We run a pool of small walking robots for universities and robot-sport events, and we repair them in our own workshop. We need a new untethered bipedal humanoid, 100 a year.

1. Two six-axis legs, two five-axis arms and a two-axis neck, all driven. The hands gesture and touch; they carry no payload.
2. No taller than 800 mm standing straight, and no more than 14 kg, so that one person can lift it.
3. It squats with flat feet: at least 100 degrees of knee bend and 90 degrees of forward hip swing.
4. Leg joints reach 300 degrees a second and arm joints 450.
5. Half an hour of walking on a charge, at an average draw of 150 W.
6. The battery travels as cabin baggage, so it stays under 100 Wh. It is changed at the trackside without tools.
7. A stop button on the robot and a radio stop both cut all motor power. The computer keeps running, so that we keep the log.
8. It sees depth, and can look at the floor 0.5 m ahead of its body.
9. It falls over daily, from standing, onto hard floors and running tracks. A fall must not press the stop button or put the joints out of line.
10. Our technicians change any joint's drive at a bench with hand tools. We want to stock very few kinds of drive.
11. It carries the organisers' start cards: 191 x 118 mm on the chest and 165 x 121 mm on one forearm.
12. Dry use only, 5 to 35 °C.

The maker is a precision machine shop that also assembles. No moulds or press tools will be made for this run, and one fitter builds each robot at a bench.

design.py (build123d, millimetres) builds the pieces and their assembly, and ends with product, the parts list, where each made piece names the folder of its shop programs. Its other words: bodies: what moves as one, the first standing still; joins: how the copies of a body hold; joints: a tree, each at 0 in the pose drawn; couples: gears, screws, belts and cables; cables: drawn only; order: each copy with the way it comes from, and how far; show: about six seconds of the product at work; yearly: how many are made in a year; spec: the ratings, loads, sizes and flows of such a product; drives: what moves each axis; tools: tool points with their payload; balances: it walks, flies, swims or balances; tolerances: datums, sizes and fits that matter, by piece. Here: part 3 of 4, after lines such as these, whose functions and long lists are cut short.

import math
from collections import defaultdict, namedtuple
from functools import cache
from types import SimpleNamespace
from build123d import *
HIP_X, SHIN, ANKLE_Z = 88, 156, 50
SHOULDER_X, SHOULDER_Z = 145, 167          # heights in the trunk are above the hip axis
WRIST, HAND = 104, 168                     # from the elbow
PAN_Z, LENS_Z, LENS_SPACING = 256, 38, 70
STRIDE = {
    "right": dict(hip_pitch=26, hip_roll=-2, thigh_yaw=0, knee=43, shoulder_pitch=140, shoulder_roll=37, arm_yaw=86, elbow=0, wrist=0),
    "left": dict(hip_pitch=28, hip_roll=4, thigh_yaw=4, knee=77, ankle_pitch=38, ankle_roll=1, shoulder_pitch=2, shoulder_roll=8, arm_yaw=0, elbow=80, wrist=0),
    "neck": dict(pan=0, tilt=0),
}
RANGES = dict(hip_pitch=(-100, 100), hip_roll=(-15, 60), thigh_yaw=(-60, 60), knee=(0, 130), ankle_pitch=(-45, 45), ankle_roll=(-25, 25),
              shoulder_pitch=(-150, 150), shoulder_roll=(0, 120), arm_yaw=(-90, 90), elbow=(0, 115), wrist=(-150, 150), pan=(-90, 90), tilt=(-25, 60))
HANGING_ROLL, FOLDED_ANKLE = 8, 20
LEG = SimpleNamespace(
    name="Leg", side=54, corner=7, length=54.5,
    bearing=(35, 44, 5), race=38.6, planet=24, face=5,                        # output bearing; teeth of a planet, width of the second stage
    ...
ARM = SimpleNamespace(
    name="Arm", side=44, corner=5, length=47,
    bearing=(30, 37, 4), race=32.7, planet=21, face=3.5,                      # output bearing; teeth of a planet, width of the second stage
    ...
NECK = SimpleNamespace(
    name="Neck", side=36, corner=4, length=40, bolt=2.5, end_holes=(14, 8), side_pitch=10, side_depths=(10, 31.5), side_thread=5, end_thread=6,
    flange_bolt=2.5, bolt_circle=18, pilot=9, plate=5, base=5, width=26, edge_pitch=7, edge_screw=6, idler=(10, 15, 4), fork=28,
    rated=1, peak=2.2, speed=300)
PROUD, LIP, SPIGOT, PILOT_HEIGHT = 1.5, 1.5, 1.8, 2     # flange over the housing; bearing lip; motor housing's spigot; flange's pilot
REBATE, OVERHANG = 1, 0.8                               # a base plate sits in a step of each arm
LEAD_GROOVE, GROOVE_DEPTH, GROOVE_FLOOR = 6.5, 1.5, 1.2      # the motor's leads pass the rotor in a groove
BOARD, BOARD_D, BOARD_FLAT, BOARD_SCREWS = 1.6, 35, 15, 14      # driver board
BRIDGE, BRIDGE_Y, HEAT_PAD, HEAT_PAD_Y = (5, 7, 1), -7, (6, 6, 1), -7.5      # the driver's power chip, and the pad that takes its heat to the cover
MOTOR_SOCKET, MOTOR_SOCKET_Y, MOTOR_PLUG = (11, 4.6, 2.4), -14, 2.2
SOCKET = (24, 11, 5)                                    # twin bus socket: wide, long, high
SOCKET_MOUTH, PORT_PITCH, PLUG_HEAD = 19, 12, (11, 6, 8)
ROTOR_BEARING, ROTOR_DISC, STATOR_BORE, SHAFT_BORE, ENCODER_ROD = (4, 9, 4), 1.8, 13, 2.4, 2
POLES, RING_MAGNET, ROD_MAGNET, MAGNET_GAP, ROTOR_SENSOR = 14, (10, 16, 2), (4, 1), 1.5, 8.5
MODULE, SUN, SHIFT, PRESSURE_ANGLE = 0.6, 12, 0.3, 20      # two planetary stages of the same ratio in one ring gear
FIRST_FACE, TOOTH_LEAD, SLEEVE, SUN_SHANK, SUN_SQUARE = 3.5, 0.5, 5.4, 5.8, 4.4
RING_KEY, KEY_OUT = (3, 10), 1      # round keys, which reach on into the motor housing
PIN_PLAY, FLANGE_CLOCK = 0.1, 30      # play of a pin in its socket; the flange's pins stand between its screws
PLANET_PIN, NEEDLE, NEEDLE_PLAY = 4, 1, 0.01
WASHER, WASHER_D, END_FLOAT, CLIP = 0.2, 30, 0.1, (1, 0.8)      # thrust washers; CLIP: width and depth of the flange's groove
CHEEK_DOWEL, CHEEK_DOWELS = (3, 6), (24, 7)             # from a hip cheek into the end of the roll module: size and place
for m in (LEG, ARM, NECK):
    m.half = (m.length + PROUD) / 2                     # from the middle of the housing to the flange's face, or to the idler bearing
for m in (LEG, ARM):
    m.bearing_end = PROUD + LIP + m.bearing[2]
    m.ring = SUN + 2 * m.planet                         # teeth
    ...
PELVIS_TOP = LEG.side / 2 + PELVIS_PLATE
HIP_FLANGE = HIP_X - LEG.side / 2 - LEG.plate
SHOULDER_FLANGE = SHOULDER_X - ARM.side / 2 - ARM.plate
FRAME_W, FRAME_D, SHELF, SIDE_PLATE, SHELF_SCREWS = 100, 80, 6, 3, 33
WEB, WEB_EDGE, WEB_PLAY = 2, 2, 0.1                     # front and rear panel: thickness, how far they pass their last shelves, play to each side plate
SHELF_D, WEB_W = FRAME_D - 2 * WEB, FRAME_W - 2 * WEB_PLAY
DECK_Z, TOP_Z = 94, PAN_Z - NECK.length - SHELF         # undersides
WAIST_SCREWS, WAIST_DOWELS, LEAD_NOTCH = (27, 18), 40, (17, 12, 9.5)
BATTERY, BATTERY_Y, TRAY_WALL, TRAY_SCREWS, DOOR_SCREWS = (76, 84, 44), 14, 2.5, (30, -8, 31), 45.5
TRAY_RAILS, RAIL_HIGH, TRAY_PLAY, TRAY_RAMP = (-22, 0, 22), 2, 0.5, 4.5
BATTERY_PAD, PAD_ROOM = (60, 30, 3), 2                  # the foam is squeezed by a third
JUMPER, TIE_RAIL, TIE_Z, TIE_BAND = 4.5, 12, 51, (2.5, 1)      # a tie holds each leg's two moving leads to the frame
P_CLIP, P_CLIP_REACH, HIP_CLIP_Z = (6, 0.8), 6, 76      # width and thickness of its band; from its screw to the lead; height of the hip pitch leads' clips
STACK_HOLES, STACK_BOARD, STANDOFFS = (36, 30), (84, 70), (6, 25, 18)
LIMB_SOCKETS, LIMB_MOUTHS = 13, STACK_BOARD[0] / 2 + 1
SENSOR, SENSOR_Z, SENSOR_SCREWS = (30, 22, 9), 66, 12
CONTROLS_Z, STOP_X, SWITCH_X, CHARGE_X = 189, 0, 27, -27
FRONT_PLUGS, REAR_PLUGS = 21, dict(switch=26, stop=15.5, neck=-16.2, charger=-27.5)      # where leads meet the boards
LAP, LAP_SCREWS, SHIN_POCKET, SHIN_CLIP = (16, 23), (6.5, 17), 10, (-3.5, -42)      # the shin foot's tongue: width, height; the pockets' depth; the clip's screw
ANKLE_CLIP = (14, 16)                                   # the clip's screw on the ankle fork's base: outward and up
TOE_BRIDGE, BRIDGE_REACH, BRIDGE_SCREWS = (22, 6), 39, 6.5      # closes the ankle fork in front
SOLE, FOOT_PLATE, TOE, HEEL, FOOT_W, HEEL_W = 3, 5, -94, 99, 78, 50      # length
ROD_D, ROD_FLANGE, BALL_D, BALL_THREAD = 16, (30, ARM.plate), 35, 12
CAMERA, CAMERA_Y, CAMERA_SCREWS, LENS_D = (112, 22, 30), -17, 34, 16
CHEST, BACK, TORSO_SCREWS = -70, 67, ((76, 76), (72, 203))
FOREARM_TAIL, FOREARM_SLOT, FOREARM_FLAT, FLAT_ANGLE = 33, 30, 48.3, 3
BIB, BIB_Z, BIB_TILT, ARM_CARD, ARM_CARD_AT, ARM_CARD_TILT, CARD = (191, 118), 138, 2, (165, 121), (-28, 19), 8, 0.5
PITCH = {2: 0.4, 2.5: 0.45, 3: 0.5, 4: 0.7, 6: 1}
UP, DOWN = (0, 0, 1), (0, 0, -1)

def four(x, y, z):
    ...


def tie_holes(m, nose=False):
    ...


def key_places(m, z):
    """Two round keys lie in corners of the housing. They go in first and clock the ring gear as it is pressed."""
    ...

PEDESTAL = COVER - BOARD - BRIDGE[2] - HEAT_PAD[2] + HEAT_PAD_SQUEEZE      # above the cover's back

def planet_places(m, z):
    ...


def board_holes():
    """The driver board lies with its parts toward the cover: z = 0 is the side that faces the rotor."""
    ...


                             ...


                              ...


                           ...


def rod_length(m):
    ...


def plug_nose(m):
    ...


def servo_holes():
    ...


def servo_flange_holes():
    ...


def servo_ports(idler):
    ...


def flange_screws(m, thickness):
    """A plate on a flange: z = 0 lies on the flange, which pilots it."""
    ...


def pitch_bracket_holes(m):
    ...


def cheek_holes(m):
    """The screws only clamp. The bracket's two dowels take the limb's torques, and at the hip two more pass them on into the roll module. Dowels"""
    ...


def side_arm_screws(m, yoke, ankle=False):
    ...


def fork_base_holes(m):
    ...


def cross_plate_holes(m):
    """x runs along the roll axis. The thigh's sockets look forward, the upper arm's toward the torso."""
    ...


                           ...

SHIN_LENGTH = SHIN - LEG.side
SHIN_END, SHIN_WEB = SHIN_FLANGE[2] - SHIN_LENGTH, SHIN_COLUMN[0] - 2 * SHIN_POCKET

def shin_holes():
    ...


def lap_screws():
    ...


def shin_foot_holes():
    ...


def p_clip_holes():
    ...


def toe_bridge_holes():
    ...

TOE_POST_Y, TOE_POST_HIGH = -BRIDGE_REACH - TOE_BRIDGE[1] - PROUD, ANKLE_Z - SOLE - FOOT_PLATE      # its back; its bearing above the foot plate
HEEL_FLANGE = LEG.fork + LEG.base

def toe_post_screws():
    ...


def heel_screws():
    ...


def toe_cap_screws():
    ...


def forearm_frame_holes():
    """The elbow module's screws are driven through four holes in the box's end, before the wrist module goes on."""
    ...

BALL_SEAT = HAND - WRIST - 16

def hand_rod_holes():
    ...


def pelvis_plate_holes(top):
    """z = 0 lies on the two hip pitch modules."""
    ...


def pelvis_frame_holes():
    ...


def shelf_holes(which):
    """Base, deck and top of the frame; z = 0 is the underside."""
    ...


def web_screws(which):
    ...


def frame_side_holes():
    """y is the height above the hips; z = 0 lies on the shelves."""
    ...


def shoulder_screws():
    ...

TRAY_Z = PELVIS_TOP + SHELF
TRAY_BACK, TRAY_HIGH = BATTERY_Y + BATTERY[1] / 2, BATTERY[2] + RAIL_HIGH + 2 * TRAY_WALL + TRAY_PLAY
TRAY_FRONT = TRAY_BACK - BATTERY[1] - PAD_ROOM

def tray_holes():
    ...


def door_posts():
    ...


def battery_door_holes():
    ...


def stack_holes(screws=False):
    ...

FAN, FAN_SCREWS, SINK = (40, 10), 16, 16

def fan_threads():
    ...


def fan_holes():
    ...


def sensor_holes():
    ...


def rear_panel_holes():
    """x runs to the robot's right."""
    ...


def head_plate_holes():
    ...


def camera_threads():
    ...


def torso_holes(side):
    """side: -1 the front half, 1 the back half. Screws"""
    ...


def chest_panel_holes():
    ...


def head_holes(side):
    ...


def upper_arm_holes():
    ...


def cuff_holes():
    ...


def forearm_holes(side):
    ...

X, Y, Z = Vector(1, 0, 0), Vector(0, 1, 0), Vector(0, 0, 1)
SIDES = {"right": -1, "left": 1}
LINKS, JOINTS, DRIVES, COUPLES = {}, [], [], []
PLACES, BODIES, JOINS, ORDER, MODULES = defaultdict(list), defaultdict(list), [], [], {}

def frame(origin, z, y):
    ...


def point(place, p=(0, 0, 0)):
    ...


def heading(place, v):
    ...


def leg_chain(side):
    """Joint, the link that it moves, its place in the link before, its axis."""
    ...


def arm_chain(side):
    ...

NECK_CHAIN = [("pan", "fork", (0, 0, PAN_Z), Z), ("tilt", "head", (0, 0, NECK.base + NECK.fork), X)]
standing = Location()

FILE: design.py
for joint, _, at, axis in leg_chain("right")[:4]:
    standing = standing * Pos(*at) * Location((0, 0, 0), tuple(axis), STRIDE["right"][joint])
plumb = heading(standing.inverse(), Z)
STRIDE["right"].update(ankle_pitch=math.degrees(math.atan2(plumb[1], plumb[2])), ankle_roll=math.degrees(math.asin(plumb[0])))
HIP_Z = ANKLE_Z - (standing * Pos(0, 0, -SHIN)).position.Z
LINKS["trunk"] = TRUNK = Pos(0, 0, HIP_Z)
BODIES["trunk"] = []

for limb, chain in [*((side, c(side)) for side in SIDES for c in (leg_chain, arm_chain)), ("neck", NECK_CHAIN)]:
    before = "trunk"
    for joint, link, at, axis in chain:
        angle, place = STRIDE[limb][joint], LINKS[before] * Pos(*at)
        JOINTS.append({"name": f"{limb} {joint.replace('_', ' ')}", "type": "hinge", "on": before, "moves": f"{limb} {link}", "at": point(place), "axis": heading(place, axis),
                       "range": [round(end - angle, 1) for end in RANGES[joint]]})
        before = f"{limb} {link}"
        LINKS[before] = place * Location((0, 0, 0), tuple(axis), angle)

ROOM = {"left hip roll": {"left shoulder roll": 70}, "right thigh yaw": {"left hip roll": 30}, "left thigh yaw": {"left shoulder roll": 70, "left hip roll": 30},
        "left shoulder roll": {"left shoulder pitch": 70}, "right knee": {"right ankle pitch": math.ceil(FOLDED_ANKLE - STRIDE["right"]["ankle_pitch"])}}
for hinge in JOINTS:
    if hinge["name"] in ROOM:
        hinge["after"] = ROOM[hinge["name"]]


# ================================================================ putting it together
def put(piece, body, place):
    PLACES[piece].append(place)
    BODIES[body].append(f"{piece}-{len(PLACES[piece])}")
    return BODIES[body][-1]


def last(piece):
    return f"{piece}-{len(PLACES[piece])}"


def step(steps, copies, place=None, way=None, travel=20, then=None):
    """The copies come in from "way" in the frame "place"; "then" is a leg of their way that lies further out."""
    steps.append({"put": [copies] if isinstance(copies, str) else list(copies)})
    if then:
        steps[-1]["path"] = [heading(place, Vector(way) * travel), heading(place, then)]
    elif way:
        steps[-1].update({"from": heading(place, way), "travel": travel})
    return copies


def group(name, within=None):
    """Starts a group that is built aside; it is then put as "@name". within: the steps of a group that has been started and will take it."""
    k = next((k for k, entry in enumerate(ORDER) if "group" in entry and entry["steps"] is within), len(ORDER))
    ORDER.insert(k, {"group": name, "steps": []})
    return ORDER[k]["steps"]


def screw_name(style, d, length):
    return f"{style} screw {'' if style == 'Tapping' else 'M'}{d}x{length}"


def fasten(steps, body, place, holes, then=None):
    """A screw in each of the holes that take one. Those that go into metal carry a patch of threadlocker."""
    sets = defaultdict(list)
    for h in (h for h in holes if h.screw):
        bearing = Location(Plane(Vector(h.at) + Vector(h.way) * h.sink, z_dir=-Vector(h.way)))
        sets[h.way, h.screw[2] + h.sink + 1].append(put(screw_name(*h.screw), body, place * bearing))
    for (way, travel), copies in sets.items():
        step(steps, copies, place, -Vector(way), travel, then)


def dowel_name(d, length):
    return f"Dowel {d}x{length}"


def with_dowels(steps, piece, body, place, holes):
    """A piece to be put on: itself, or a group in which its dowels are pressed in."""
    copy, seats = put(piece, body, place), [h for h in holes if h.dowel]
    if not seats:
        return copy
    steps = group(f"{copy} dowelled", steps)
    step(steps, copy)
    for way in dict.fromkeys(h.way for h in seats):
        dowels = [put(dowel_name(*h.dowel), body, place * Location(Plane(Vector(h.at) + Vector(way) * h.depth, z_dir=-Vector(way)))) for h in seats if h.way == way]
        step(steps, dowels, place, -Vector(way), seats[0].depth + 1)
        JOINS.extend([dowel, copy, "press"] for dowel in dowels)
    return f"@{copy} dowelled"


def fit(steps, piece, body, place, holes=(), way=UP, travel=12, then=None):
    """Puts a piece on, from "way" in its own frame, and screws it down."""
    copy = step(steps, with_dowels(steps, piece, body, place, holes), place, way, travel, then)
    fasten(steps, body, place, holes)
    return copy


def cage_name(width):
    return f"Needle cage {PLANET_PIN}x{PLANET_PIN + 2 * NEEDLE}x{width}"


def drive(m, joint, by, housing):
    hinge = next(j for j in JOINTS if j["name"] == joint)
    hinge["at"] = point(housing)
    DRIVES.append({"joint": joint, "by": by, "rated": m.rated, "peak": m.peak, "speed": m.speed, "brake": False})
    return hinge


def press_idler(steps, m, pin, case, out, housing):
    """Presses the idler bearing onto its pin while an anvil still reaches the pin's back. Gives the outer ring, which turns with the link "out"."""
    size, place = "Leg" if m is LEG else "Small", housing * Pos(0, 0, -m.length - PROUD) * Rot(180, 0, 0)
    outer, inner = step(steps, [put(f"{size} idler outer ring", out, place), put(f"{size} idler inner ring", case, place)], place, UP, 8)
    JOINS.append([inner, pin, "press"])
    return outer

def module(m, joint, case, housing, out, flange, clock=0, idler=False, nose=False):
    """Builds a joint module aside. Its housing belongs to the link "case", its flange to "out"; clock turns the stator, the driver and the cover with the sockets."""
    spinning, floating, cover = f"{joint} rotor", f"{joint} carrier", housing * Rot(0, 0, clock)
    flange = flange * Rot(0, 0, FLANGE_CLOCK)
    across = heading(housing.inverse() * flange, X)
    angles = [math.degrees(math.atan2(across[1], across[0]))]      # of flange, first carrier and rotor in the housing, with all teeth in mesh
    for _ in range(2):
        angles.append(angles[-1] * m.stage + (0 if m.planet % 2 else 180 / SUN))
    stages = [housing * Rot(0, 0, a) for a in angles]
    board = cover * Pos(0, 0, -m.motor_end) * Rot(0, 180, 0)
    ports, motor_port = board * Pos(0, SOCKET_MOUTH, BOARD), board * Pos(0, MOTOR_SOCKET_Y, BOARD)

    def part(name, body, place):
        return put(f"{m.name} {name}", body, place)

    steps = group(f"{joint} bell")
    shaft = step(steps, part("rotor shaft", spinning, housing))
    magnets = step(steps, part("rotor", spinning, housing), housing, UP, 25)
    target = step(steps, put("Rotor encoder magnet", spinning, housing * Pos(0, 0, -m.disc_end - RING_MAGNET[2])), housing, DOWN, 5)

    steps = group(f"{joint} motor")
    middle = step(steps, part("motor housing", case, housing))
    for k in (1, 0):
        at = housing * Pos(0, 0, k * ROTOR_BEARING[2] - m.hub_end)
        outer, inner = step(steps, [put("Rotor bearing outer ring", case, at), put("Rotor bearing inner ring", spinning, at)], housing, DOWN, 18)
        JOINS.extend([[outer, middle, "glue"], [inner, shaft, "press"]])
    windings = step(steps, part("stator", case, cover * Rot(0, 0, 15)), housing, DOWN, 22)
    step(steps, f"@{joint} bell", housing, DOWN, 28)
    washer = step(steps, put("Thrust washer", case, housing * Pos(0, 0, -m.ring_end)), housing, UP, 6)
    first_sun_gear = step(steps, part("first sun", spinning, stages[2]), housing, UP, 16)
    hinge = drive(m, joint, [windings, magnets], housing)
    sense = 1 if hinge["on"] == case else -1

    steps, at = group(f"{joint} rod"), flange * Pos(0, 0, -m.rod_end)
    rod = step(steps, part("encoder rod", out, at))
    cup = step(steps, put("Magnet cup", out, at), housing, DOWN, 4)
    dot = step(steps, put("Output encoder magnet", out, at * Pos(0, 0, -ROD_MAGNET[1])), housing, DOWN, 4)

    steps = group(f"{joint} driver")
    pcb = step(steps, put("Driver board", case, board))
    soldered = step(steps, [put("Bus socket", case, ports), put("Motor socket", case, motor_port), put("Bridge chip", case, board * Pos(0, BRIDGE_Y, BOARD))], board, UP, 8)

    steps = group(f"{joint} cover")
    lid, idler_ring = step(steps, part("rear cover", case, cover)), None
    if idler:
        pin = step(steps, put("Idler pin", case, housing * Pos(0, 0, -m.length) * Rot(180, 0, 0)), housing, DOWN, 6)
        JOINS.append([pin, lid, "press"])
        idler_ring = press_idler(steps, m, pin, case, out, housing)
    pad = step(steps, put("Heat pad", case, cover * Pos(0, HEAT_PAD_Y, PEDESTAL - m.length)), housing, UP, 6)

    steps, at = group(f"{joint} carrier"), stages[1] * Pos(0, 0, -m.carrier_at)
    web = step(steps, part("carrier", floating, at))
    first_pins = step(steps, [part("planet pin", floating, stages[1] * Pos(*p)) for p in planet_places(m, -m.carrier_at - m.planet_pin)], housing, DOWN, 5)
    step(steps, put("Thrust washer", floating, at), housing, UP, 3)
    second_sun_gear = step(steps, part("second sun", floating, at), housing, UP, 5)

    steps, seated = group(joint), Pos(0, 0, -m.bearing_end)
    front = step(steps, put("Thigh gear housing", case, housing) if nose else part("gear housing", case, housing))
    outer, inner = step(steps, [part("output bearing outer ring", case, housing * seated), part("output bearing inner ring", out, flange * seated)], housing, DOWN, 24)
    plate = step(steps, part("output flange", out, flange), housing, UP, 12)
    clip = step(steps, part("retaining ring", out, flange), housing, DOWN, 20)
    pins = step(steps, [part("output pin", out, flange * Pos(*p)) for p in planet_places(m, -m.pin_end)], housing, DOWN, 26)
    step(steps, part("thrust plate", out, flange * Pos(0, 0, -m.flange_end - WASHER)), housing, DOWN, 18)
    step(steps, [put("Ring gear key", case, housing * Pos(*p)) for p in key_places(m, -m.gear_end - KEY_OUT)], housing, DOWN, 12)
    ring = step(steps, part("ring gear", case, housing), housing, DOWN, 32)
    wheels = []
    for k, (holder, depth, face) in enumerate(((out, m.pin_end, m.face), (floating, m.ring_end - WASHER - END_FLOAT, FIRST_FACE))):
        if k:
            step(steps, f"@{joint} carrier", housing, DOWN, 34)
        wheels.append([])
        cages = []
        for n, p in enumerate(planet_places(m, -depth)):
            body, at = f"{joint} planet {3 * (1 - k) + n + 1}", stages[k] * Pos(*p)
            cages.append(put(cage_name(face), body, at))
            wheels[k].append(part("planet" if face == m.face else "first planet", body, at * Rot(0, 0, 120 * n - angles[k] * m.ring / m.planet)))
            JOINTS.append({"name": body, "type": "hinge", "on": holder, "moves": body, "at": point(at, (0, 0, face / 2)), "axis": hinge["axis"]})
            COUPLES.append({"follows": body, "drive": floating if k else joint, "ratio": -m.ring / m.planet * (1 if k else sense), "between": [wheels[k][-1], ring]})
        step(steps, cages, housing, DOWN, 18)
        step(steps, wheels[k], housing, DOWN, 18)
    step(steps, f"@{joint} motor", housing, DOWN, 30)
    step(steps, f"@{joint} rod", housing, DOWN, rod_length(m) + 4)
    holder_plate = step(steps, part("end plate", case, cover * Pos(0, 0, -m.motor_end)), housing, DOWN, 5)
    step(steps, f"@{joint} driver", housing, DOWN, 6)
    fasten(steps, case, board, board_holes())
    motor_lead = step(steps, put("Motor plug", case, motor_port), board, UP, 4)
    step(steps, f"@{joint} cover", housing, DOWN, 10)
    fasten(steps, case, housing, tie_holes(m, nose))

    JOINS.extend([[outer, front, "press"], [ring, front, "press"], [inner, plate, "press"], [clip, plate, "snap"], [first_sun_gear, shaft, "press"], [second_sun_gear, web, "press"],
                  [motor_lead, soldered[1], "press"], *([p, plate, "press"] for p in pins), *([p, web, "press"] for p in first_pins), *([p, pcb, "solder"] for p in soldered)])
    JOINS.extend([*pair, "glue"] for pair in ((windings, middle), (washer, middle), (holder_plate, middle), (magnets, shaft), (target, shaft), (rod, plate), (cup, rod), (dot, cup), (pad, lid)))
    for body, depth in ((floating, m.carrier_at), (spinning, m.hub_end)):
        JOINTS.append({"name": body, "type": "hinge", "on": case, "moves": body, "at": point(housing, (0, 0, -depth)), "axis": hinge["axis"]})
    COUPLES.append({"follows": floating, "drive": joint, "ratio": sense * m.stage, "between": [second_sun_gear, wheels[0][0]]})
    COUPLES.append({"follows": spinning, "drive": floating, "ratio": m.stage, "between": [first_sun_gear, wheels[1][0]]})
    MODULES[joint] = SimpleNamespace(size=m, body=case, cover=cover, ports=ports, socket=soldered[0], idler=idler_ring)
    return f"@{joint}"


def servo(joint, case, housing, out, flange, idler):
    name = "Tilt servo" if idler else "Pan servo"
    parts = [put(f"{name} case", case, housing), put(f"{name} output", out, flange)]
    drive(NECK, joint, parts, housing)
    MODULES[joint] = SimpleNamespace(size=NECK, body=case, ports=housing * servo_ports(idler), socket=parts[0])
    if not idler:
        return parts
    steps = group(joint)
    step(steps, parts)
    MODULES[joint].idler = press_idler(steps, NECK, parts[0], case, out, housing)
    return f"@{joint}"


def plug_in(unit, ports=(-1, 1), travel=6, end=None):
    """Plugs into a module's or board's socket. end: the free port of a chain's last module, which takes the terminator."""
    at = MODULES[unit]
    plugs = [put(f"{at.size.name} {'terminator' if k == end else 'plug'}", at.body, at.ports * Pos(k * PORT_PITCH / 2, 0, 0)) for k in ports]
    step(ORDER, plugs, at.ports, (0, 1, 0), travel + plug_nose(at.size))
    JOINS.extend([plug, at.socket, "press"] for plug in plugs)


def with_idler(name, piece, body, place, pin, pin_body):
    """A plate with its idler bearing pressed in, to be pressed onto a pin."""
    steps = group(name)
    plate = step(steps, put(piece, body, place))
    outer, inner = step(steps, [put("Leg idler outer ring", body, place), put("Leg idler inner ring", pin_body, place)], place, DOWN, 8)
    JOINS.extend([[outer, plate, "press"], [inner, pin, "press"]])
    return f"@{name}"


def idler_arm(piece, joint, body, place, screws):
    """The arm slides over the module's idler bearing and is screwed to its base, so no press load passes through the module.
    Anaerobic retaining compound of medium strength fills the seat's play; a puller undoes it."""
    JOINS.append([MODULES[joint].idler, fit(ORDER, piece, body, place, screws, travel=10), "glue"])


def root_of_limb(m, s, word, pitched, roll, rolled, yaw, yawed):
    """Hip or shoulder, from the pitch flange to the fork's base on the yaw flange. roll and yaw are joints, the others links."""
    bracket, yoke = LINKS[pitched], LINKS[rolled]
    fit(ORDER, f"{word} bracket", pitched, bracket * frame(X * -s * (m.side / 2 + m.plate), X * s, Z), pitch_bracket_holes(m))
    housing, flange = (link * frame(-Y * m.half, -Y, Z) for link in (bracket, yoke))
    over = 180 if m is LEG and s > 0 else 0      # the dowel sockets lie toward the bracket, and the bus sockets look up
    step(ORDER, module(m, roll, pitched, housing * Rot(0, 0, over), rolled, flange, over, idler=True), bracket, X * s, 15)
    for end in (-1, 1):
        fit(ORDER, f"{word} cheek", pitched, bracket * frame(Y * end * (m.half - PROUD), Y * end, Z * s * end), cheek_holes(m))
    fit(ORDER, f"{m.name} yoke front", rolled, flange, flange_screws(m, m.hub + m.plate))
    turning = LINKS[yawed] * frame(-Z * m.yaw, -Z, Y)
    built = module(m, yaw, rolled, yoke * frame(-Z * m.yaw, -Z, -Y if m is LEG else -X * s), yawed, turning, nose=m is LEG)
    steps = group(f"{rolled} barrel")
    step(steps, built)
    fit(steps, f"{m.name} cross plate", rolled, yoke * frame(-Z * (m.yoke + m.base), Z, X), cross_plate_holes(m))
    step(ORDER, f"@{rolled} barrel", yoke, Y, m.dowel_out + 0.5, -Z * 20)
    fasten(ORDER, rolled, flange, side_arm_screws(m, True))
    idler_arm(f"{m.name} yoke rear", roll, rolled, yoke * frame(Y * m.half, Y, Z), side_arm_screws(m, True))
    return turning


def fork(m, joint, body, centre, s, toward, inside):
    """Screws the drive arm to the base, brings what the fork holds onto it, and closes it with the idler arm. toward: from the axis to the base."""
    flange = centre * frame(X * s * m.half, X * s, -toward)
    fit(ORDER, f"{m.name} drive arm", body, flange, side_arm_screws(m, False))
    step(ORDER, inside(flange), centre, X * -s, 3.5, toward * -70)
    fasten(ORDER, body, flange, flange_screws(m, m.plate))
    idler_arm(f"{m.name} idler arm", joint, body, centre * frame(X * -s * m.half, X * -s, -toward), side_arm_screws(m, False))


CLIPS = {}


def clip_lead(steps, link, place, name=None):
    CLIPS[name or link] = link, place
    fit(steps, "P-clip", link, place, p_clip_holes())


def build_pelvis():
    drives = [module(LEG, f"{side} hip pitch", "trunk", TRUNK * frame(X * s * HIP_FLANGE, X * s, Z), f"{side} hip", LINKS[f"{side} hip"] * frame(X * s * (HIP_FLANGE - HIP_X), X * s, Z), 90 * s)
              for side, s in SIDES.items()]
    bottom, top = TRUNK * frame(-Z * LEG.side / 2, -Z, Y), TRUNK * Pos(0, 0, LEG.side / 2)
    step(ORDER, put("Pelvis bottom", "trunk", bottom))
    for built in drives:
        step(ORDER, built, TRUNK, UP, 15)
    fasten(ORDER, "trunk", bottom, pelvis_plate_holes(False))
    plate = fit(ORDER, "Pelvis top", "trunk", top, pelvis_plate_holes(True))
    for end in (-1, 1):
        fit(ORDER, "Pelvis frame", "trunk", TRUNK * frame(Y * end * LEG.side / 2, Y * end, Z), pelvis_frame_holes())
    pins = step(ORDER, [put("Waist dowel", "trunk", TRUNK * Pos(s * WAIST_DOWELS, 0, PELVIS_TOP - 6)) for s in (-1, 1)], TRUNK, UP, 10)
    JOINS.extend([pin, plate, "press"] for pin in pins)


STACK_Z = [DECK_Z + SHELF + sum(STANDOFFS[:k + 1]) + k * BOARD for k in range(3)]      # undersides of power board, bus board and computer


def build_torso():
    fit(ORDER, "Frame base", "trunk", TRUNK * Pos(0, 0, PELVIS_TOP), shelf_holes("base"))
    steps, at = group("tray"), TRUNK * Pos(0, 0, TRAY_Z)
    tray = step(steps, put("Battery tray", "trunk", at))
    inserts = step(steps, [put("Door insert", "trunk", at * frame(p, Y, Z)) for p in door_posts()], at, Y, 6)
    JOINS.extend([insert, tray, "press"] for insert in inserts)
    step(ORDER, "@tray", at, UP, 12)
    fasten(ORDER, "trunk", at, tray_holes())
    JOINS.append([fit(ORDER, "Battery pad", "trunk", TRUNK * frame((0, TRAY_FRONT, TRAY_Z + TRAY_HIGH / 2), Y, Z), travel=BATTERY[1] + 5), tray, "glue"])

    steps = group("power board")
    board = step(steps, put("Power board", "trunk", TRUNK * Pos(0, 0, STACK_Z[0])))
    for side, s in SIDES.items():
        for row, y in (("front", -LIMB_SOCKETS), ("back", LIMB_SOCKETS)):
            ports = TRUNK * frame((s * LIMB_MOUTHS, y, STACK_Z[0] + BOARD), Z, X * s)
            socket = step(steps, put("Bus socket", "trunk", ports), TRUNK, UP, 8)
            JOINS.append([socket, board, "solder"])
            MODULES[f"{side} {row}"] = SimpleNamespace(size=ARM, body="trunk", ports=ports, socket=socket)
    steps = group("electronics")
    step(steps, with_dowels(steps, "Frame deck", "trunk", TRUNK * Pos(0, 0, DECK_Z), shelf_holes("deck")))
    for length, z, carried in zip(STANDOFFS, STACK_Z, ("@power board", "Bus board", "Computer")):
        step(steps, [put(f"Standoff M3x{length}", "trunk", TRUNK * Pos(*p)) for p in four(*STACK_HOLES, z - length)], TRUNK, UP, 8)
        step(steps, carried if carried[0] == "@" else put(carried, "trunk", TRUNK * Pos(0, 0, z)), TRUNK, UP, 10)
    fasten(steps, "trunk", TRUNK * Pos(0, 0, STACK_Z[2]), stack_holes(True))
    fit(steps, "Fan", "trunk", TRUNK * Pos(0, 0, STACK_Z[2] + SINK), fan_holes())

    steps = group("frame top")
    step(steps, with_dowels(steps, "Frame top", "trunk", TRUNK * Pos(0, 0, TOP_Z), shelf_holes("top")))
    step(steps, servo("neck pan", "trunk", TRUNK * frame(Z * PAN_Z, Z, -Y), "neck fork", LINKS["neck fork"], False), TRUNK, UP, 10)
    fasten(steps, "trunk", TRUNK * Pos(0, 0, TOP_Z), shelf_holes("top"))

    for side, s in SIDES.items():
        plate, housing = TRUNK * frame(X * s * FRAME_W / 2, X * s, Z), TRUNK * frame((s * SHOULDER_FLANGE, 0, SHOULDER_Z), X * s, Z)
        built = module(ARM, f"{side} shoulder pitch", "trunk", housing, f"{side} shoulder", LINKS[f"{side} shoulder"] * frame(X * s * (SHOULDER_FLANGE - SHOULDER_X), X * s, Z))
        steps = group(f"{side} frame side")
        step(steps, built)
        fit(steps, "Shoulder seat", "trunk", housing * Pos(0, 0, -ARM.length), way=DOWN)
        fit(steps, "Frame side", "trunk", plate, shoulder_screws(), way=DOWN)
        fit(steps, "Inertial sensor" if s < 0 else "Radio stop", "trunk", plate * Pos(0, SENSOR_Z, SIDE_PLATE), sensor_holes())
        clip_lead(steps, "trunk", TRUNK * frame((s * (FRAME_W / 2 + SIDE_PLATE), -SHELF_SCREWS, HIP_CLIP_Z), X * s, Z * -s), f"{side} frame side")

    front, rear = (TRUNK * frame(Y * end * SHELF_D / 2, Y * end, Z) for end in (-1, 1))
    face, behind = rear * Pos(0, CONTROLS_Z, WEB), rear * Pos(0, CONTROLS_Z, 0) * Rot(180, 0, 0)
    steps = group("rear panel")
    plate = step(steps, put("Rear panel", "trunk", rear))
    for piece, x, travel in (("Stop button", STOP_X, 30), ("Charging jack", CHARGE_X, 16)):
        fit(steps, piece, "trunk", face * Pos(-x, 0, 0), travel=travel)
        fit(steps, f"{piece} nut", "trunk", behind * Pos(-x, 0, 0), travel=travel)
    JOINS.append([fit(steps, "Main switch", "trunk", face * Pos(-SWITCH_X, 0, 0), travel=20), plate, "snap"])

    # The panels' dowels place the shelves; the sides, with their clearance holes, go on last.
    fit(ORDER, "Frame front", "trunk", front, web_screws("base"))
    for built, which in (("@electronics", "deck"), ("@frame top", "top")):
        step(ORDER, built, TRUNK, Y, FRAME_D + 10)
        fasten(ORDER, "trunk", front, web_screws(which))
    step(ORDER, "@rear panel", rear, UP, 30)
    fasten(ORDER, "trunk", rear, rear_panel_holes())
    for side, s in SIDES.items():
        plate = TRUNK * frame(X * s * FRAME_W / 2, X * s, Z)
        step(ORDER, f"@{side} frame side", plate, UP, 15)
        fasten(ORDER, "trunk", plate, [h for h in frame_side_holes() if h.screw and h.screw[0] == "Button"])
    for unit in ("right front", "right back", "left front", "left back"):
        plug_in(unit, travel=40)
    for k, s in enumerate(SIDES.values(), 1):
        tie = put("Cable tie", "trunk", TRUNK * frame((s * (FRAME_W / 2 + SIDE_PLATE), (FRAME_D - TIE_RAIL) / 2, TIE_Z), X * s, Z))
        ORDER.append({"put": [tie], "in_place": "tied"})
        JOINS.append([tie, f"Frame side-{k}", "tie"])


def build_leg(side, s):
    name = lambda word: f"{side} {word}"
    shin, ankle, foot = (LINKS[name(link)] for link in ("shin", "ankle fork", "foot"))
    turning = root_of_limb(LEG, s, "Hip", name("hip"), name("hip roll"), name("thigh"), name("thigh yaw"), name("knee fork"))
    x, z = LEG.shell_holes
    clip_lead(ORDER, name("thigh"), LINKS[name("thigh")] * frame((-s * x, LEG.half + LEG.hub + LEG.plate, z), Y, Z * -s))
    fit(ORDER, "Leg fork base", name("knee fork"), turning, fork_base_holes(LEG))
    at_ankle = ankle * frame(X * s * LEG.half, X * s, -Y)

    def shank(flange):
        knee = module(LEG, name("knee"), name("shin"), shin * frame(X * s * LEG.half, X * s, Z), name("knee fork"), flange, idler=True)
        pitch = module(LEG, name("ankle pitch"), name("shin"), shin * frame((s * LEG.half, 0, -SHIN), X * s, -Z), name("ankle fork"), at_ankle, 90 * s, idler=True)
        column = shin * frame(-Z * LEG.side / 2, Z, Y * s)
        lower = column * Pos(0, 0, -SHIN_LENGTH)
        steps = group(name("ankle drive"))
        step(steps, pitch)
        fit(steps, "Shin foot", name("shin"), lower, shin_foot_holes())
        steps = group(name("shank"))
        step(steps, knee)
        fit(steps, "Shin", name("shin"), column, shin_holes(), DOWN)
        clip_lead(steps, name("shin"), column * frame((-SHIN_WEB / 2, *SHIN_CLIP), -X, -Z))
        step(steps, f"@{name('ankle drive')}", shin, DOWN, LAP[1] + 5)
        fasten(steps, name("shin"), lower, lap_screws())
        return f"@{name('shank')}"

    fork(LEG, name("knee"), name("knee fork"), LINKS[name("knee fork")] * Pos(0, 0, -LEG.link), s, Z, shank)

    plug_in(name("ankle pitch"))
    flange, floor = ankle * frame(Y * HEEL_FLANGE, -Y, Z), foot * Pos(0, 0, -ANKLE_Z)
    roll = module(LEG, name("ankle roll"), name("foot"), foot * frame(Y * HEEL_FLANGE, -Y, Z), name("ankle fork"), flange, -90 * s)
    front = ankle * frame(-Y * BRIDGE_REACH, -Y, Z)
    pin = put("Idler pin", name("ankle fork"), front * Pos(0, 0, TOE_BRIDGE[1]))
    toe_post = with_idler(name("toe post"), "Toe post", name("foot"), foot * frame(Y * TOE_POST_Y, -Y, Z), pin, name("ankle fork"))
    steps = group(name("toe"))
    step(steps, with_dowels(steps, "Toe bridge", name("ankle fork"), front, toe_bridge_holes()))
    step(steps, pin, front, UP, 6)
    JOINS.append([pin, last("Toe bridge"), "press"])
    step(steps, toe_post, front, UP, 10)
    steps, under = group(name("heel")), floor * Pos(0, 0, SOLE)
    step(steps, roll)
    fit(steps, "Leg fork base", name("ankle fork"), flange, fork_base_holes(LEG))
    clip_lead(steps, name("ankle fork"), ankle * frame((s * ANKLE_CLIP[0], LEG.fork, ANKLE_CLIP[1]), -Y, Z * s))
    fit(steps, "Heel block", name("foot"), floor * Pos(0, 0, SOLE + FOOT_PLATE), way=DOWN)
    plate = fit(steps, "Foot plate", name("foot"), under, heel_screws(), way=DOWN)
    step(steps, f"@{name('toe')}", foot, UP, 10)
    fasten(steps, name("foot"), under, toe_post_screws())
    fit(ORDER, "Ankle drive arm", name("ankle fork"), at_ankle, flange_screws(LEG, LEG.plate))
    step(ORDER, f"@{name('heel')}", ankle, X * -s, LEG.dowel_out + REBATE + 0.5, heading(ankle.inverse() * foot, -Z * 70))
    screws = side_arm_screws(LEG, False, ankle=True)
    fasten(ORDER, name("ankle fork"), at_ankle, screws)
    idler_arm("Ankle idler arm", name("ankle pitch"), name("ankle fork"), ankle * frame(X * -s * LEG.half, X * -s, -Y), screws)
    for joint, end in (("hip pitch", -s), ("hip roll", None), ("thigh yaw", -s), ("knee", None), ("ankle roll", -s)):
        plug_in(name(joint), end=end)
    fit(ORDER, "Toe cap", name("foot"), floor, way=(0, -1, 0), travel=60)
    fasten(ORDER, name("foot"), under, toe_cap_screws())
    JOINS.append([fit(ORDER, "Sole", name("foot"), floor, way=DOWN, travel=6), plate, "glue"])


def build_arm(side, s):
    name = lambda word: f"{side} {word}"
    upper, yawed, forearm = (LINKS[name(link)] for link in ("upper arm", "elbow fork", "forearm"))
    turning = root_of_limb(ARM, s, "Shoulder", name("shoulder"), name("shoulder roll"), name("upper arm"), name("arm yaw"), name("elbow fork"))
    for joint in ("shoulder roll", "arm yaw"):
        plug_in(name(joint))
    halves = [fit(ORDER, "Upper arm shell", name("upper arm"), upper * Rot(0, 0, turn), upper_arm_holes(), (0, -1, 0), 45) for turn in (0, 180)]
    ORDER.append({"put": [put("Arm strap", name("upper arm"), upper)], "in_place": "wound"})
    JOINS.extend([ORDER[-1]["put"][0], half, "glue"] for half in halves)
    fit(ORDER, "Arm fork base", name("elbow fork"), turning, fork_base_holes(ARM))
    fit(ORDER, "Elbow cuff", name("elbow fork"), yawed, cuff_holes(), DOWN, 25)
    along, hand = forearm * frame((0, 0, 0), -Z, Y * -s), LINKS[name("hand")] * frame((0, 0, 0), -Z, Y)

    def lower(flange):
        elbow = module(ARM, name("elbow"), name("forearm"), forearm * frame(X * s * ARM.half, X * s, Z), name("elbow fork"), flange, -90 * s, idler=True)
        wrist = module(ARM, name("wrist"), name("forearm"), forearm * frame(-Z * WRIST, -Z, X * -s), name("hand"), hand, -90 * s)
        steps, holes = group(name("lower arm")), forearm_frame_holes()
        step(steps, elbow)
        fit(steps, "Forearm frame", name("forearm"), along, [h for h in holes if not h.sink])
        step(steps, wrist, along, -X, 10)
        fasten(steps, name("forearm"), along, [h for h in holes if h.sink])
        fit(steps, "Hand rod", name("hand"), hand, hand_rod_holes())
        fit(steps, "Hand ball", name("hand"), hand * Pos(0, 0, BALL_SEAT), travel=16)
        return f"@{name('lower arm')}"

    fork(ARM, name("elbow"), name("elbow fork"), yawed * Pos(0, 0, -ARM.link), s, Z, lower)
    plug_in(name("shoulder pitch"))
    plug_in(name("elbow"))
    plug_in(name("wrist"), end=-s)


def cover_forearm(side):
    body = f"{side} forearm"
    along = LINKS[body] * frame((0, 0, 0), -Z, Y)
    for half, letter in ((1, "A"), (-1, "B")):
        shell = fit(ORDER, f"Forearm shell {letter}", body, along, way=(half, 0, 0), travel=5, then=Z * 140)
        fasten(ORDER, body, along, forearm_holes(half), Z * 140)
    if side == "right":
        taped = along * Rot(0, 0, FLAT_ANGLE) * frame((-FOREARM_FLAT, *ARM_CARD_AT), -X, Z) * Rot(0, 0, ARM_CARD_TILT)
        JOINS.append([fit(ORDER, "Arm card", body, taped), shell, "glue"])


def build_head():
    head = LINKS["neck head"]
    fit(ORDER, "Neck fork base", "neck fork", LINKS["neck fork"], fork_base_holes(NECK))
    fork(NECK, "neck tilt", "neck fork", LINKS["neck fork"] * Pos(0, 0, NECK.base + NECK.fork), 1, -Z,
         lambda flange: servo("neck tilt", "neck head", head * frame(X * NECK.half, X, -Z), "neck fork", flange, True))
    plug_in("neck pan")
    plug_in("neck tilt", (1,))
    plate, holes = head * Pos(0, 0, NECK.side / 2), head_plate_holes()
    fit(ORDER, "Head plate", "neck head", plate, [h for h in holes if h.way == DOWN])
    fit(ORDER, "Camera", "neck head", head * Pos(0, CAMERA_Y, LENS_Z))
    fasten(ORDER, "neck head", plate, [h for h in holes if h.way == UP])
    fit(ORDER, "Head back", "neck head", head, [h for h in head_holes(1) if h.screw[0] == "Cap"], (0, 1, 0), 40)
    fit(ORDER, "Head front", "neck head", head, way=(0, -1, 0), travel=40)
    fasten(ORDER, "neck head", head, [h for h in head_holes(1) if h.screw[0] == "Tapping"])


def build_covers():
    fit(ORDER, "Chest panel", "trunk", TRUNK, chest_panel_holes(), (0, -1, 0), 20)
    chest = fit(ORDER, "Torso front", "trunk", TRUNK, torso_holes(-1), (0, -1, 0), 80)
    fit(ORDER, "Torso back", "trunk", TRUNK, torso_holes(1), (0, 1, 0), 80)
    fit(ORDER, "Battery", "trunk", TRUNK * Pos(0, BATTERY_Y, TRAY_Z + TRAY_WALL + RAIL_HIGH), way=(0, 1, 0), travel=BATTERY[1] + 16)
    fit(ORDER, "Battery door", "trunk", TRUNK * frame((0, TRAY_BACK, TRAY_Z + TRAY_HIGH / 2), Y, Z), battery_door_holes(), travel=15)
    JOINS.append([fit(ORDER, "Bib", "trunk", TRUNK * frame((0, CHEST, BIB_Z), -Y, Z) * Rot(0, 0, -BIB_TILT)), chest, "glue"])


build_pelvis()
build_torso()
for side, s in SIDES.items():
    build_leg(side, s)
for side, s in SIDES.items():
    build_arm(side, s)
    cover_forearm(side)
build_head()
build_covers()


CABLES = []
CORD, WIRE, PHASE_WIRE, SENSOR_WIRE = 3, 1.4, 0.9, 0.5
ALONG, OUT, ASIDE = range(3)      # how a lead leaves its plug


def plug(unit, port, way):
    """A lead's end: its link, its place, and the way that it leaves."""
    at, (wide, long, high) = MODULES[unit], PLUG_HEAD
    leaving = (-Z, Y, X * port)[way]
    end = Vector(port * PORT_PITCH / 2, plug_nose(at.size) + long / 2, SOCKET[2] - high / 2) + leaving * (high, long, wide)[way] / 2
    return [[at.body, point(at.ports, end), heading(at.ports, leaving)]]


def terminal(at, leaving, link="trunk"):
    return [[link, point(LINKS[link], at), heading(LINKS[link], leaving)]]


def board_edge(board, x, side, high=2.5, deep=1.5):
    """A connector at the front (-1) or rear (1) edge of the power board (0) or the bus board (1)."""
    return terminal((x, side * (STACK_BOARD[1] / 2 - deep), STACK_Z[board] + BOARD + high), Y * side)


def in_tie(s, k):
    """The front (-1) or rear (1) lead in a hip's tie."""
    return terminal((s * (FRAME_W / 2 + SIDE_PLATE + JUMPER / 2), (FRAME_D - TIE_RAIL + k * (JUMPER + 0.1)) / 2, TIE_Z), -Z)


def in_clip(name, way=DOWN):
    """Through a P-clip."""
    link, place = CLIPS[name]
    return [[link, point(place, (P_CLIP_REACH, 0, JUMPER / 2 + P_CLIP[1])), heading(LINKS[link], way)]]


def computer_port(k):
    return terminal((18 * k, -STACK_BOARD[1] / 2, STACK_Z[2] + 6), -Y)


def on_panel(x, depth, leaving, down=0):
    return terminal((x, FRAME_D / 2 - depth, CONTROLS_Z - down), leaving)


def via(link, *points):
    return [[link, point(LINKS[link], p), None] for p in points]


def lead(d, *legs, finish="black rubber"):
    """A cable from its first leg's end to its last; in between it follows the circle through each three points."""
    through = [list(spot) for leg in legs for spot in leg]
    through[-1][2] = [-c for c in through[-1][2]]
    for before, spot, after in zip(through, through[1:], through[2:]):
        a, b = Vector(spot[1]) - Vector(before[1]), Vector(after[1]) - Vector(spot[1])
        spot[2] = spot[2] or a / a.length ** 2 + b / b.length ** 2
    through = [[link, at, [round(c, 4) for c in Vector(way).normalized()]] for link, at, way in through]
    CABLES.append({"d": d, "finish": finish, "through": through})


def pair(d, apart, *legs):
    """A red and a black wire, side by side along x."""
    for k, colour in ((1, "red"), (-1, "black")):
        lead(d, *([[link, [p[0] + k * apart / 2, *p[1:]], way] for link, p, way in leg] for leg in legs), finish=f"{colour} rubber")


def motor_leads(unit):
    """Three phases and the winding's thermistor. They are bonded into the housing's groove, 1 mm clear of the rotor, and turn past the board's rim into their plug."""
    m, bend = unit.size, 3 * PHASE_WIRE
    front, rear = -m.gear_end - GROOVE_FLOOR - 0.55, -m.motor_end - BOARD - MOTOR_SOCKET[2] - MOTOR_PLUG / 2
    for d, x in ((SENSOR_WIRE, -1.7), (PHASE_WIRE, -0.95), (PHASE_WIRE, 0), (PHASE_WIRE, 0.95), (SENSOR_WIRE, 1.7)):
        wall = m.groove - LEAD_GROOVE / 2 + math.sqrt(((LEAD_GROOVE - d) / 2 - 0.05) ** 2 - x ** 2)
        way = [(m.stator / 2 - 1.5, front, -Y), (wall - bend, front, -Y), (wall, front - bend, -Z), (wall, rear + bend, -Z), (wall - bend, rear, Y), (MOTOR_SOCKET[1] / 2 - MOTOR_SOCKET_Y, rear, -Y)]
        lead(d, [[unit.body, point(unit.cover, (x, -r, z)), heading(unit.cover, ahead)] for r, z, ahead in way], finish="copper" if d == PHASE_WIRE else "white rubber")


def ankle_leads(side, behind_knee, in_fork):
    """From the power board: a loop behind the pelvis, and down the back of the leg. From the pitch module the next lead hangs in a U inside the fork, which rolls as the ankle pitches.
    A clip on the fork's base holds it off the plate's edge and beside the shin."""
    s = SIDES[side]

    def by(link, *points):
        return via(link if link == "trunk" else f"{side} {link}", *((s * x, y, z) for x, y, z in points))

    lead(JUMPER, plug(f"{side} back", s, OUT), by("trunk", (69, 12, 98), (66, 24, 78)), in_tie(s, -1), by("trunk", (57.4, 31.5, 35), (54, 41, 15), (40, 62, 6), (36, 87, 6), (54, 98, 5), (73, 85, 3)),
         by("thigh", (-8, 46, 8)), in_clip(f"{side} thigh"), by("knee fork", *behind_knee), by("shin", (-17, 30, -34), (-14.5, 7, -43)), in_clip(f"{side} shin"),
         by("shin", (-16, 8, -96), (-19, 24, -120)), plug(f"{side} ankle pitch", s, ASIDE))
    lead(JUMPER, plug(f"{side} ankle pitch", -s, ASIDE), by("ankle fork", *in_fork, (21, 43.5, -3)), in_clip(f"{side} ankle fork", UP),
         by("foot", (22, 51.5, 37), (25.5, 73, 45), (29, 93, 33.5)), plug(f"{side} ankle roll", s, ASIDE))


def wrist_lead(side):
    """Both its ends are on the forearm. It runs under the shell, round the wrist module's inner side, and turns back to its plug in the shell's mouth."""
    s = SIDES[side]
    way = [(-16.5, 25, -27.5), (-19.5, 24, -43.5), (-23, 21, -59), (-26.5, 15, -74), (-29.5, 6, -87), (-29, -8.5, -94.5), (-21.5, -21.5, -94.5), (-10.5, -27, -82.5)]
    lead(JUMPER, plug(f"{side} elbow", -s, ASIDE), via(f"{side} forearm", *((s * x, y, z) for x, y, z in way)), plug(f"{side} wrist", s, ALONG))


# The right leg
ankle_leads("right", [(-5, 50, -56), (-4, 86, -98), (-10, 72, -136)], [(-18, 37, -21), (-8, 40.5, -35.5), (10, 43, -36), (21, 43.5, -22)])
lead(JUMPER, plug("right front", -1, OUT), via("trunk", (-68, -30, 103), (-68, -35, 97)), in_clip("right frame side"),
     via("trunk", (-49, -48, 60), (-28, -54, 62), (-18, -46, 61), (-12, -36, 45), (-21, -36, 32), (-38, -41, 25), (-48, -40, 12), (-41, -34, -6), (-33, -32, -9)),
     plug("right hip pitch", -1, ALONG))
lead(JUMPER, plug("right back", 1, OUT), via("trunk", (-69, 24, 99), (-66, 35, 78)), in_tie(-1, 1), via("trunk", (-57.2, 36.5, 35), (-64, 48, 21), (-69, 63, 23)),
     via("right hip", (17, 49, 52), (-15, 59, 79), (-41, 30, 92), (-29, 8, 75), (-10, 15, 50)), plug("right hip roll", 1, OUT))
lead(JUMPER, plug("right hip roll", -1, OUT), via("right hip", (6, 37, 55), (3, 63, 43), (-6, 59, 11)),
     via("right thigh", (-20, 42, -10), (-41, 21, -30), (-58, 3, -60), (-64, -15, -93)), via("right knee fork", (-56, -33, -119), (-34, -35, -128), (-8, -20, -128)),
     plug("right knee", 1, ALONG))
lead(JUMPER, plug("right thigh yaw", -1, ALONG), via("right thigh", (-3, -36, -77), (-28, -46, -81), (-53, -46, -80), (-70, -42, -93)),
     via("right knee fork", (-73, -45, -117), (-58, -47, -136), (-32, -42, -138), (-6, -28, -137)), plug("right knee", -1, ALONG))
# The right arm
lead(JUMPER, plug("right front", 1, OUT), via("trunk", (-70, -10, 117), (-75, -31, 150), (-76, -35, 177), (-78, -24, 190)), plug("right shoulder pitch", -1, ASIDE))
lead(JUMPER, plug("right shoulder pitch", 1, ALONG), via("trunk", (-99, 4, 195)),
     via("right shoulder", (37, -26, -24), (26, -49, -26), (20, -63, 4), (14, -46, 28), (8, -16, 33)), plug("right shoulder roll", -1, ALONG))
lead(JUMPER, plug("right shoulder roll", 1, OUT),
     via("right upper arm", (-38, 18, 28), (-57, 19, 17), (-55, 16, -10), (-36, 13, -27), (-23, 21, -43), (-12, 28, -49), (9, 32, -50), (21, 25, -47)),
     plug("right arm yaw", -1, ASIDE))
lead(JUMPER, plug("right arm yaw", 1, OUT), via("right upper arm", (47, -13, -51)),
     via("right elbow fork", (27, 53, -75), (17, 58, -97), (-19, 64, -106), (-32, 51, -111), (-24, 30, -113), (2, 25, -112)), plug("right elbow", -1, ALONG))
wrist_lead("right")
# The left leg
ankle_leads("left", [(-4, 54, -52), (0, 98, -70), (0, 96, -104), (-12, 58, -116)], [(-19.5, 40, -7), (-14, 44, -24), (2.5, 44.5, -32), (17.5, 43.5, -21.5)])
lead(JUMPER, plug("left front", 1, OUT), via("trunk", (68, -30, 103), (68, -35, 97)), in_clip("left frame side"),
     via("trunk", (49, -48, 60), (28, -54, 62), (18, -46, 61), (12, -36, 45), (21, -36, 32), (37, -37, 26), (48, -37, 15), (43, -34, -6), (34, -32, -10)),
     plug("left hip pitch", 1, ALONG))
lead(JUMPER, plug("left back", -1, OUT), via("trunk", (70, 25, 99), (66, 36, 78)), in_tie(1, 1), via("trunk", (57.2, 36.5, 35), (64, 47, 21), (72, 61, 21)),
     via("left hip", (0, 54, 51), (8, 54, 83), (13, 22, 94), (8, 8, 67), (6, 14, 50)), plug("left hip roll", -1, OUT))
lead(JUMPER, plug("left hip roll", 1, OUT), via("left hip", (0, 36, 55), (8, 60, 43), (8, 63, 17)),
     via("left thigh", (28, 38, -12), (48, 22, -35), (57, 7, -70), (58, -15, -104)), via("left knee fork", (44, -39, -134), (24, -41, -145), (2, -32, -144)),
     plug("left knee", -1, ALONG))
lead(JUMPER, plug("left thigh yaw", 1, ALONG), via("left thigh", (-3, -32, -76), (1, -38, -100), (18, -51, -117)),
     via("left knee fork", (26, -56, -136), (24, -47, -154), (10, -37, -160)), plug("left knee", 1, ALONG))
# The left arm
lead(JUMPER, plug("left front", -1, OUT), via("trunk", (70, -10, 117), (76, -30, 148), (76, -36, 174), (78, -24, 190)), plug("left shoulder pitch", 1, ASIDE))
lead(JUMPER, plug("left shoulder pitch", -1, ALONG), via("trunk", (100, 7, 193)),
     via("left shoulder", (-28, 5, 38), (-15, -10, 59), (-1, -8, 86), (11, 18, 88), (11, 28, 65), (7, 21, 45)), plug("left shoulder roll", -1, OUT))

lead(JUMPER, plug("left shoulder roll", 1, ASIDE), via("left shoulder", (-29, 24, 24), (-37, 44, 16)), via("left upper arm", (-34, 56, -15), (-47, 39, -34), (-42, 12, -43)),
     plug("left arm yaw", 1, OUT))
lead(JUMPER, plug("left arm yaw", -1, OUT), via("left upper arm", (-46, -10, -54)),
     via("left elbow fork", (-51, -17, -76), (-52, -12, -96), (-42, 24, -108), (-18, 52, -115), (11, 44, -140), (8, 20, -145)), plug("left elbow", 1, ALONG))
wrist_lead("left")
# Neck and camera. The tilt servo's lead leaves its plug to the side, along the tilt axis, so that it only twists as the head looks down.
# The camera's lead has a bight in the chest, which pays out as the head turns.
lead(JUMPER, board_edge(0, REAR_PLUGS["neck"], 1, 3.5),
     via("trunk", (-17, 50, 121.5), (-18.5, 50.5, 141), (-19, 39.5, 158), (-20.5, 26.5, 173), (-25.5, 13, 188), (-32, 2, 205), (-35.5, -9.5, 221), (-29, -18.5, 237.5)),
     plug("neck pan", -1, ASIDE))
lead(JUMPER, plug("neck pan", 1, ASIDE), via("trunk", (30, -21, 245.5), (47.5, -23, 244), (62, -29.5, 251.5), (61.5, -38, 267), (48, -39.5, 276.5)),
     via("neck fork", (30.5, -34, 23), (14.5, -26, 26)), plug("neck tilt", 1, ALONG))
lead(CORD, terminal((2, CAMERA_Y - 8.5, LENS_Z - CAMERA[2] / 2), -Z, "neck head"), via("neck head", (2, -21, 6)), via("neck fork", (3, -27.5, 25)),
     via("trunk", (9, -31, 262), (6, -35, 242), (-9, -40, 231), (-28, -45, 216), (-56, -48, 198), (-60, -52, 174), (-36, -58, 163), (-19, -47, 160)), computer_port(-1))
# In the torso
pair(3.5, 7.2, terminal((0, 50, TRAY_Z + TRAY_WALL + RAIL_HIGH + BATTERY[2]), Z), via("trunk", (0, 51, 99), (0, 47, 108), (0, 37, 112)), board_edge(0, 0, 1, 4.4, 13))
pair(WIRE, 7, on_panel(SWITCH_X, 17, -Y), via("trunk", (27, 19, 183), (27, 26, 171), (27, 40, 160), (26, 45, 135), (26, 42, 114)), board_edge(0, REAR_PLUGS["switch"], 1))
pair(WIRE, 2.5, on_panel(STOP_X, 18, -Z, 7), via("trunk", (3, 29, 169), (10, 40, 159), (15, 45, 135), (15.5, 42, 114)), board_edge(0, REAR_PLUGS["stop"], 1))
pair(WIRE, 2.5, on_panel(CHARGE_X, 13, -Y), via("trunk", (-27, 22, 183), (-27, 28, 171), (-27, 39, 160), (-28, 41, 135), (-28, 41, 115)), board_edge(0, REAR_PLUGS["charger"], 1))
lead(CORD, board_edge(0, 0, -1), via("trunk", (0, -43, 115), (0, -46, 123), (0, -42, 133)), board_edge(1, 0, -1))
lead(CORD, board_edge(0, -FRONT_PLUGS, -1), via("trunk", (-18, -48, 114), (-2, -57, 135), (15, -52, 155)), computer_port(1))
lead(CORD, board_edge(1, FRONT_PLUGS, -1), via("trunk", (17, -45, 139), (4, -48, 151)), computer_port(0))
lead(CORD, terminal((-FRAME_W / 2 - SIDE_PLATE - SENSOR[2] / 2, 0, SENSOR_Z + SENSOR[1] / 2), Z),
     via("trunk", (-57, -11, 94), (-57, -38, 113), (-44, -52, 131), (-25, -46, 137)), board_edge(1, -FRONT_PLUGS, -1))
lead(CORD, terminal((FRAME_W / 2 + SIDE_PLATE + SENSOR[2] / 2, 0, SENSOR_Z + SENSOR[1] / 2), Z), via("trunk", (57, -9, 92), (57, -38, 100), (44, -52, 108), (25, -46, 110)),
     board_edge(0, FRONT_PLUGS, -1))
pair(WIRE, 1.6, terminal((-10, FAN[0] / 2, STACK_Z[2] + SINK + 4), Y), via("trunk", (-10, 27, 169)), terminal((-10, 30, STACK_Z[2] + BOARD), Z))
for unit in MODULES.values():
    if hasattr(unit, "cover"):
        motor_leads(unit)


# ================================================================ the pieces
def made(name, material, finish, **more):
    return {name: {"folder": name.lower().replace(" ", "_"), "material": material, "finish": finish, **more}}


def bought(name, what, finish=None, grams=None, material=None, holes=(), threads=(), flexible=False):
    threads = [*threads, *({"male": False, "d": h.d, "pitch": PITCH[h.d], "from": list(h.at), "to": list(Vector(h.at) + Vector(h.way) * h.depth)} for h in holes)]
    return {name: {key: value for key, value in (("bought", what), ("finish", finish), ("grams", grams), ("material", material), ("threads", threads), ("flexible", flexible)) if value}}


def thread(male, d, pitch, z0, z1):
    return {"male": male, "d": d, "pitch": pitch, "from": [0, 0, z0], "to": [0, 0, z1]}


ALU, HARD_ALU, BRIGHT, BLUE, WHITE, BLACK = "aluminium 6061-T6", "aluminium 7075-T6", "aluminium", "#1670e0 paint", "white paint", "black paint"
STANDARDS = {"Cap": "ISO4762", "Countersunk": "ISO10642", "Button": "ISO7380", "Tapping": "TAPPING"}
PIECES = {}
for m in (LEG, ARM):
    for name in ("gear housing", "motor housing", "rear cover", "end plate", "yoke front", "yoke rear", "cross plate"):
        PIECES |= made(f"{m.name} {name}", ALU, BRIGHT)
    for name in ("output flange", "rotor shaft"):
        PIECES |= made(f"{m.name} {name}", HARD_ALU, BRIGHT)
    for name in ("planet", "first sun", "second sun"):
        PIECES |= made(f"{m.name} {name}", "case-hardening steel 16MnCr5", "steel")
    for name in ("ring gear", "carrier"):
        PIECES |= made(f"{m.name} {name}", "alloy steel 42CrMo4", "steel")
    PIECES |= made(f"{m.name} thrust plate", "spring steel", "steel")
PIECES |= made("Leg first planet", "case-hardening steel 16MnCr5", "steel") | made("Thrust washer", "spring steel", "steel")
for m in (LEG, ARM, NECK):
    for name in ("fork base", "drive arm", "idler arm"):
        PIECES |= made(f"{m.name} {name}", ALU, BRIGHT)
for name in ("Thigh gear housing", "Hip bracket", "Hip cheek", "Shoulder bracket", "Shoulder cheek", "Heel block", "Forearm frame", "Pelvis top", "Pelvis bottom",
             "Pelvis frame", "Frame base", "Frame deck", "Frame top", "Frame side", "Frame front", "Rear panel", "Shoulder seat",
             "Head plate", "Magnet cup", "Ankle drive arm", "Ankle idler arm", "Toe bridge", "Toe post"):
    PIECES |= made(name, ALU, BRIGHT)
PIECES |= made("Hand rod", ALU, BRIGHT, threads=[thread(True, 6, 1, BALL_SEAT + 2, BALL_SEAT + BALL_THREAD)])
PIECES |= made("Foot plate", HARD_ALU, BRIGHT) | made("Shin", HARD_ALU, "black anodised") | made("Shin foot", HARD_ALU, "black anodised")
PIECES |= made("Idler pin", "stainless steel 303", "stainless steel")
for colour, names in ((BLUE, ("Torso front", "Torso back", "Upper arm shell")), (WHITE, ("Head front", "Head back", "Elbow cuff", "Forearm shell A", "Forearm shell B")),
                      (BLACK, ("Toe cap", "Chest panel", "Battery door")), ("grey plastic", ("Battery tray",))):
    for name in names:
        PIECES |= made(name, "PA12", colour)
PIECES |= made("Sole", "rubber", "black rubber") | made("Bib", "card", "white card") | made("Arm card", "card", "white card")
for name in ("Driver board", "Power board", "Bus board"):
    PIECES |= made(name, "FR4", "green")

for m, rating, grams in ((LEG, "60 W, 0.21 Nm rated, 0.66 Nm at 8 A peak", (52, 26, 8, 8)), (ARM, "35 W, 0.11 Nm rated, 0.32 Nm at 5 A peak", (24, 14, 4, 4))):
    motor = f"frameless brushless motor {m.rotor} mm, 12 slots, {POLES} poles, 24 V {rating}, with a thermistor in its winding"
    bearing = "four-point contact bearing {}x{}x{}, sealed".format(*m.bearing)
    PIECES |= bought(f"{m.name} stator", motor, "copper", grams[0], "copper")
    PIECES |= bought(f"{m.name} rotor", motor, "blackened steel", grams[1], "steel")
    PIECES |= bought(f"{m.name} output bearing outer ring", bearing, "steel", grams[2], "bearing steel 100Cr6") | bought(f"{m.name} output bearing inner ring", bearing, "steel", grams[3], "bearing steel 100Cr6")
    PIECES |= bought(f"{m.name} retaining ring", f"plain snap ring for a {m.bearing[0]} mm shaft, {CLIP[0]} mm thick", "steel", material="spring steel", flexible=True)
    PIECES |= bought(f"{m.name} output pin", f"hardened dowel pin ISO 8734 {PLANET_PIN}x{m.output_pin}", "steel", material="bearing steel 100Cr6")
    PIECES |= bought(f"{m.name} planet pin", f"hardened dowel pin {PLANET_PIN}x{m.planet_pin}, ground to m6, sold cut to length", "steel", material="bearing steel 100Cr6")
    PIECES |= bought(f"{m.name} encoder rod", f"ground stainless rod {ENCODER_ROD}x{rod_length(m):g}, sold cut to length", "stainless steel", material="stainless steel 304")
    PIECES |= bought(cage_name(m.face), f"needle roller bearing, cage assembly {cage_name(m.face).split()[-1]}", "steel", 0.08 * m.face, "bearing steel 100Cr6")
    PIECES |= bought(f"{m.name} terminator", "moulded blank plug with a 120 ohm terminating resistor across its CAN contacts, keyed and latching", "black plastic", 1.5, "PA6")
for size in (LEG.dowel, ARM.dowel, CHEEK_DOWEL):
    PIECES |= bought(dowel_name(*size), "ISO2338 {}x{}".format(*size))
for ring in ("outer", "inner"):
    PIECES |= bought(f"Rotor bearing {ring} ring", "BEARING 684") | bought(f"Leg idler {ring} ring", "BEARING 6800")
    PIECES |= bought(f"Small idler {ring} ring", "ball bearing 6700-2RS, 10x15x4", "steel", 1, "bearing steel 100Cr6")
for name in ("Pan servo", "Tilt servo"):
    unit = f"{name.lower()} actuator, 36 mm, 36:1, 24 V 15 W, CAN" + ", 120 ohm terminator built in" * (name == "Tilt servo")
    PIECES |= bought(f"{name} case", unit, BRIGHT, 105, "aluminium", servo_holes()) | bought(f"{name} output", unit, "steel", 15, "steel", servo_flange_holes())
PIECES |= bought("Rotor encoder magnet", "encoder ring magnet {}x{}x{}, {} poles on its face".format(*RING_MAGNET, POLES), "nickel", 1.8)
PIECES |= bought("Output encoder magnet", "encoder disc magnet {}x{}, diametral".format(*ROD_MAGNET), "nickel", 0.1)
PIECES |= bought("Bus socket", "twin board socket, keyed, 2 power + 2 CAN contacts a port, 15 A, 30 A peak", "black plastic", 2.5, "PA6")
PIECES |= bought("Motor socket", "low board socket, keyed, 3 power contacts of 10 A + 2 signal contacts", "white plastic", 0.2, "PA6")
PIECES |= bought("Motor plug", "low crimp plug, keyed and latching, 3 power contacts of 10 A + 2 signal contacts", "white plastic", 0.3, "PA6")
PIECES |= bought("Bridge chip", "three-phase motor driver chip DRV8316, 8 A peak", "black plastic", 0.1)
PIECES |= bought("Heat pad", "self-adhesive thermal pad {}x{}x{}, 6 W/mK".format(*HEAT_PAD), "grey rubber", material="silicone")
for m in (LEG, ARM, NECK):
    PIECES |= bought(f"{m.name} plug", "moulded cable plug with strain relief, keyed and latching, 2 power + 2 CAN contacts, 15 A, 30 A peak", "black plastic", 1.5, "PA6")
PIECES |= bought("Battery", "lithium-ion battery pack 6S 22.2 V 4 Ah 45 A, with protection board and thermistor", "black plastic", 480)
PIECES |= bought("Computer", "ARM computer 12 V 15 W on its carrier board, with heat sink", "black anodised", 110, holes=fan_threads()) | bought("Fan", "fan 40x40x10, 12 V 1 W", "black plastic", 14)
PIECES |= bought("Inertial sensor", "inertial sensor module, 9 axes, 3.3 V 0.2 W", "red anodised aluminium", 12) | bought("Radio stop", "radio stop receiver 12 V 0.3 W with relay contact", "black plastic", 10)
PIECES |= bought("Camera", "stereo camera, 70 mm base, USB 5 V 2 W", "black plastic", 60, holes=camera_threads())
PIECES |= bought("Stop button", "emergency stop button 16 mm, latching, normally closed, 24 V 3 A", "red plastic", 16, threads=[thread(True, 16, 1, 0, -12)])
PIECES |= bought("Stop button nut", "panel nut M16x1", "nickel", 3, threads=[thread(False, 16, 1, 0, 3)]) | bought("Main switch", "SWITCH rocker", "black plastic")
PIECES |= bought("Charging jack", "JACK 5.5x2.1") | bought("Charging jack nut", "panel nut M8x1", "nickel", 1, threads=[thread(False, 8, 1, 0, 2)]) | bought("Waist dowel", "ISO2338 4x10")
PIECES |= bought("Hand ball", "phenolic ball knob, 35 mm, M6 insert", "black plastic", 32, "bakelite", threads=[thread(False, 6, 1, 0, BALL_THREAD + 3)])
PIECES |= bought("Ring gear key", "ISO2338 {}x{}".format(*RING_KEY)) | bought("Battery pad", "self-adhesive foam pad {}x{}x{}".format(*BATTERY_PAD), "black foam", material="foam")
PIECES |= bought("Cable tie", "cable tie, 2.5 mm", "black plastic", material="PA6", flexible=True) | bought("P-clip", f"P-clip for a {JUMPER} mm lead", "black plastic", material="PA6")
PIECES |= bought("Door insert", "INSERT M3x4") | bought("Thumb screw M3x6", "knurled thumb screw DIN 464 M3x6", "blackened steel", material="steel", threads=[thread(True, 3, 0.5, 0, -6)])
PIECES |= bought("Arm strap", "self-adhesive cloth tape, 11 mm", "black fabric", 2, "fabric")
for length in STANDOFFS:
    PIECES |= bought(f"Standoff M3x{length}", f"aluminium hexagon spacer M3 x {length}, male-female", BRIGHT, material="aluminium", threads=[thread(True, 3, 0.5, 0, -5.5), thread(False, 3, 0.5, length, length - 5.2)])
for name in PLACES:
    style, _, size = name.partition(" screw ")
    if style in STANDARDS:
        PIECES |= bought(name, f"{STANDARDS[style]} {size}", "steel")


def copies(name, shape):
    return [place * shape for place in PLACES[name]]


if __name__ == "__main__":
    assembly = Compound(children=[
        *copies("Leg gear housing", make_leg_gear_housing()),  # Leg gear housing
        *copies("Leg motor housing", make_leg_motor_housing()),  # Leg motor housing
        *copies("Leg rear cover", make_leg_rear_cover()),  # Leg rear cover
        *copies("Leg yoke front", make_leg_yoke_front()),  # Leg yoke front
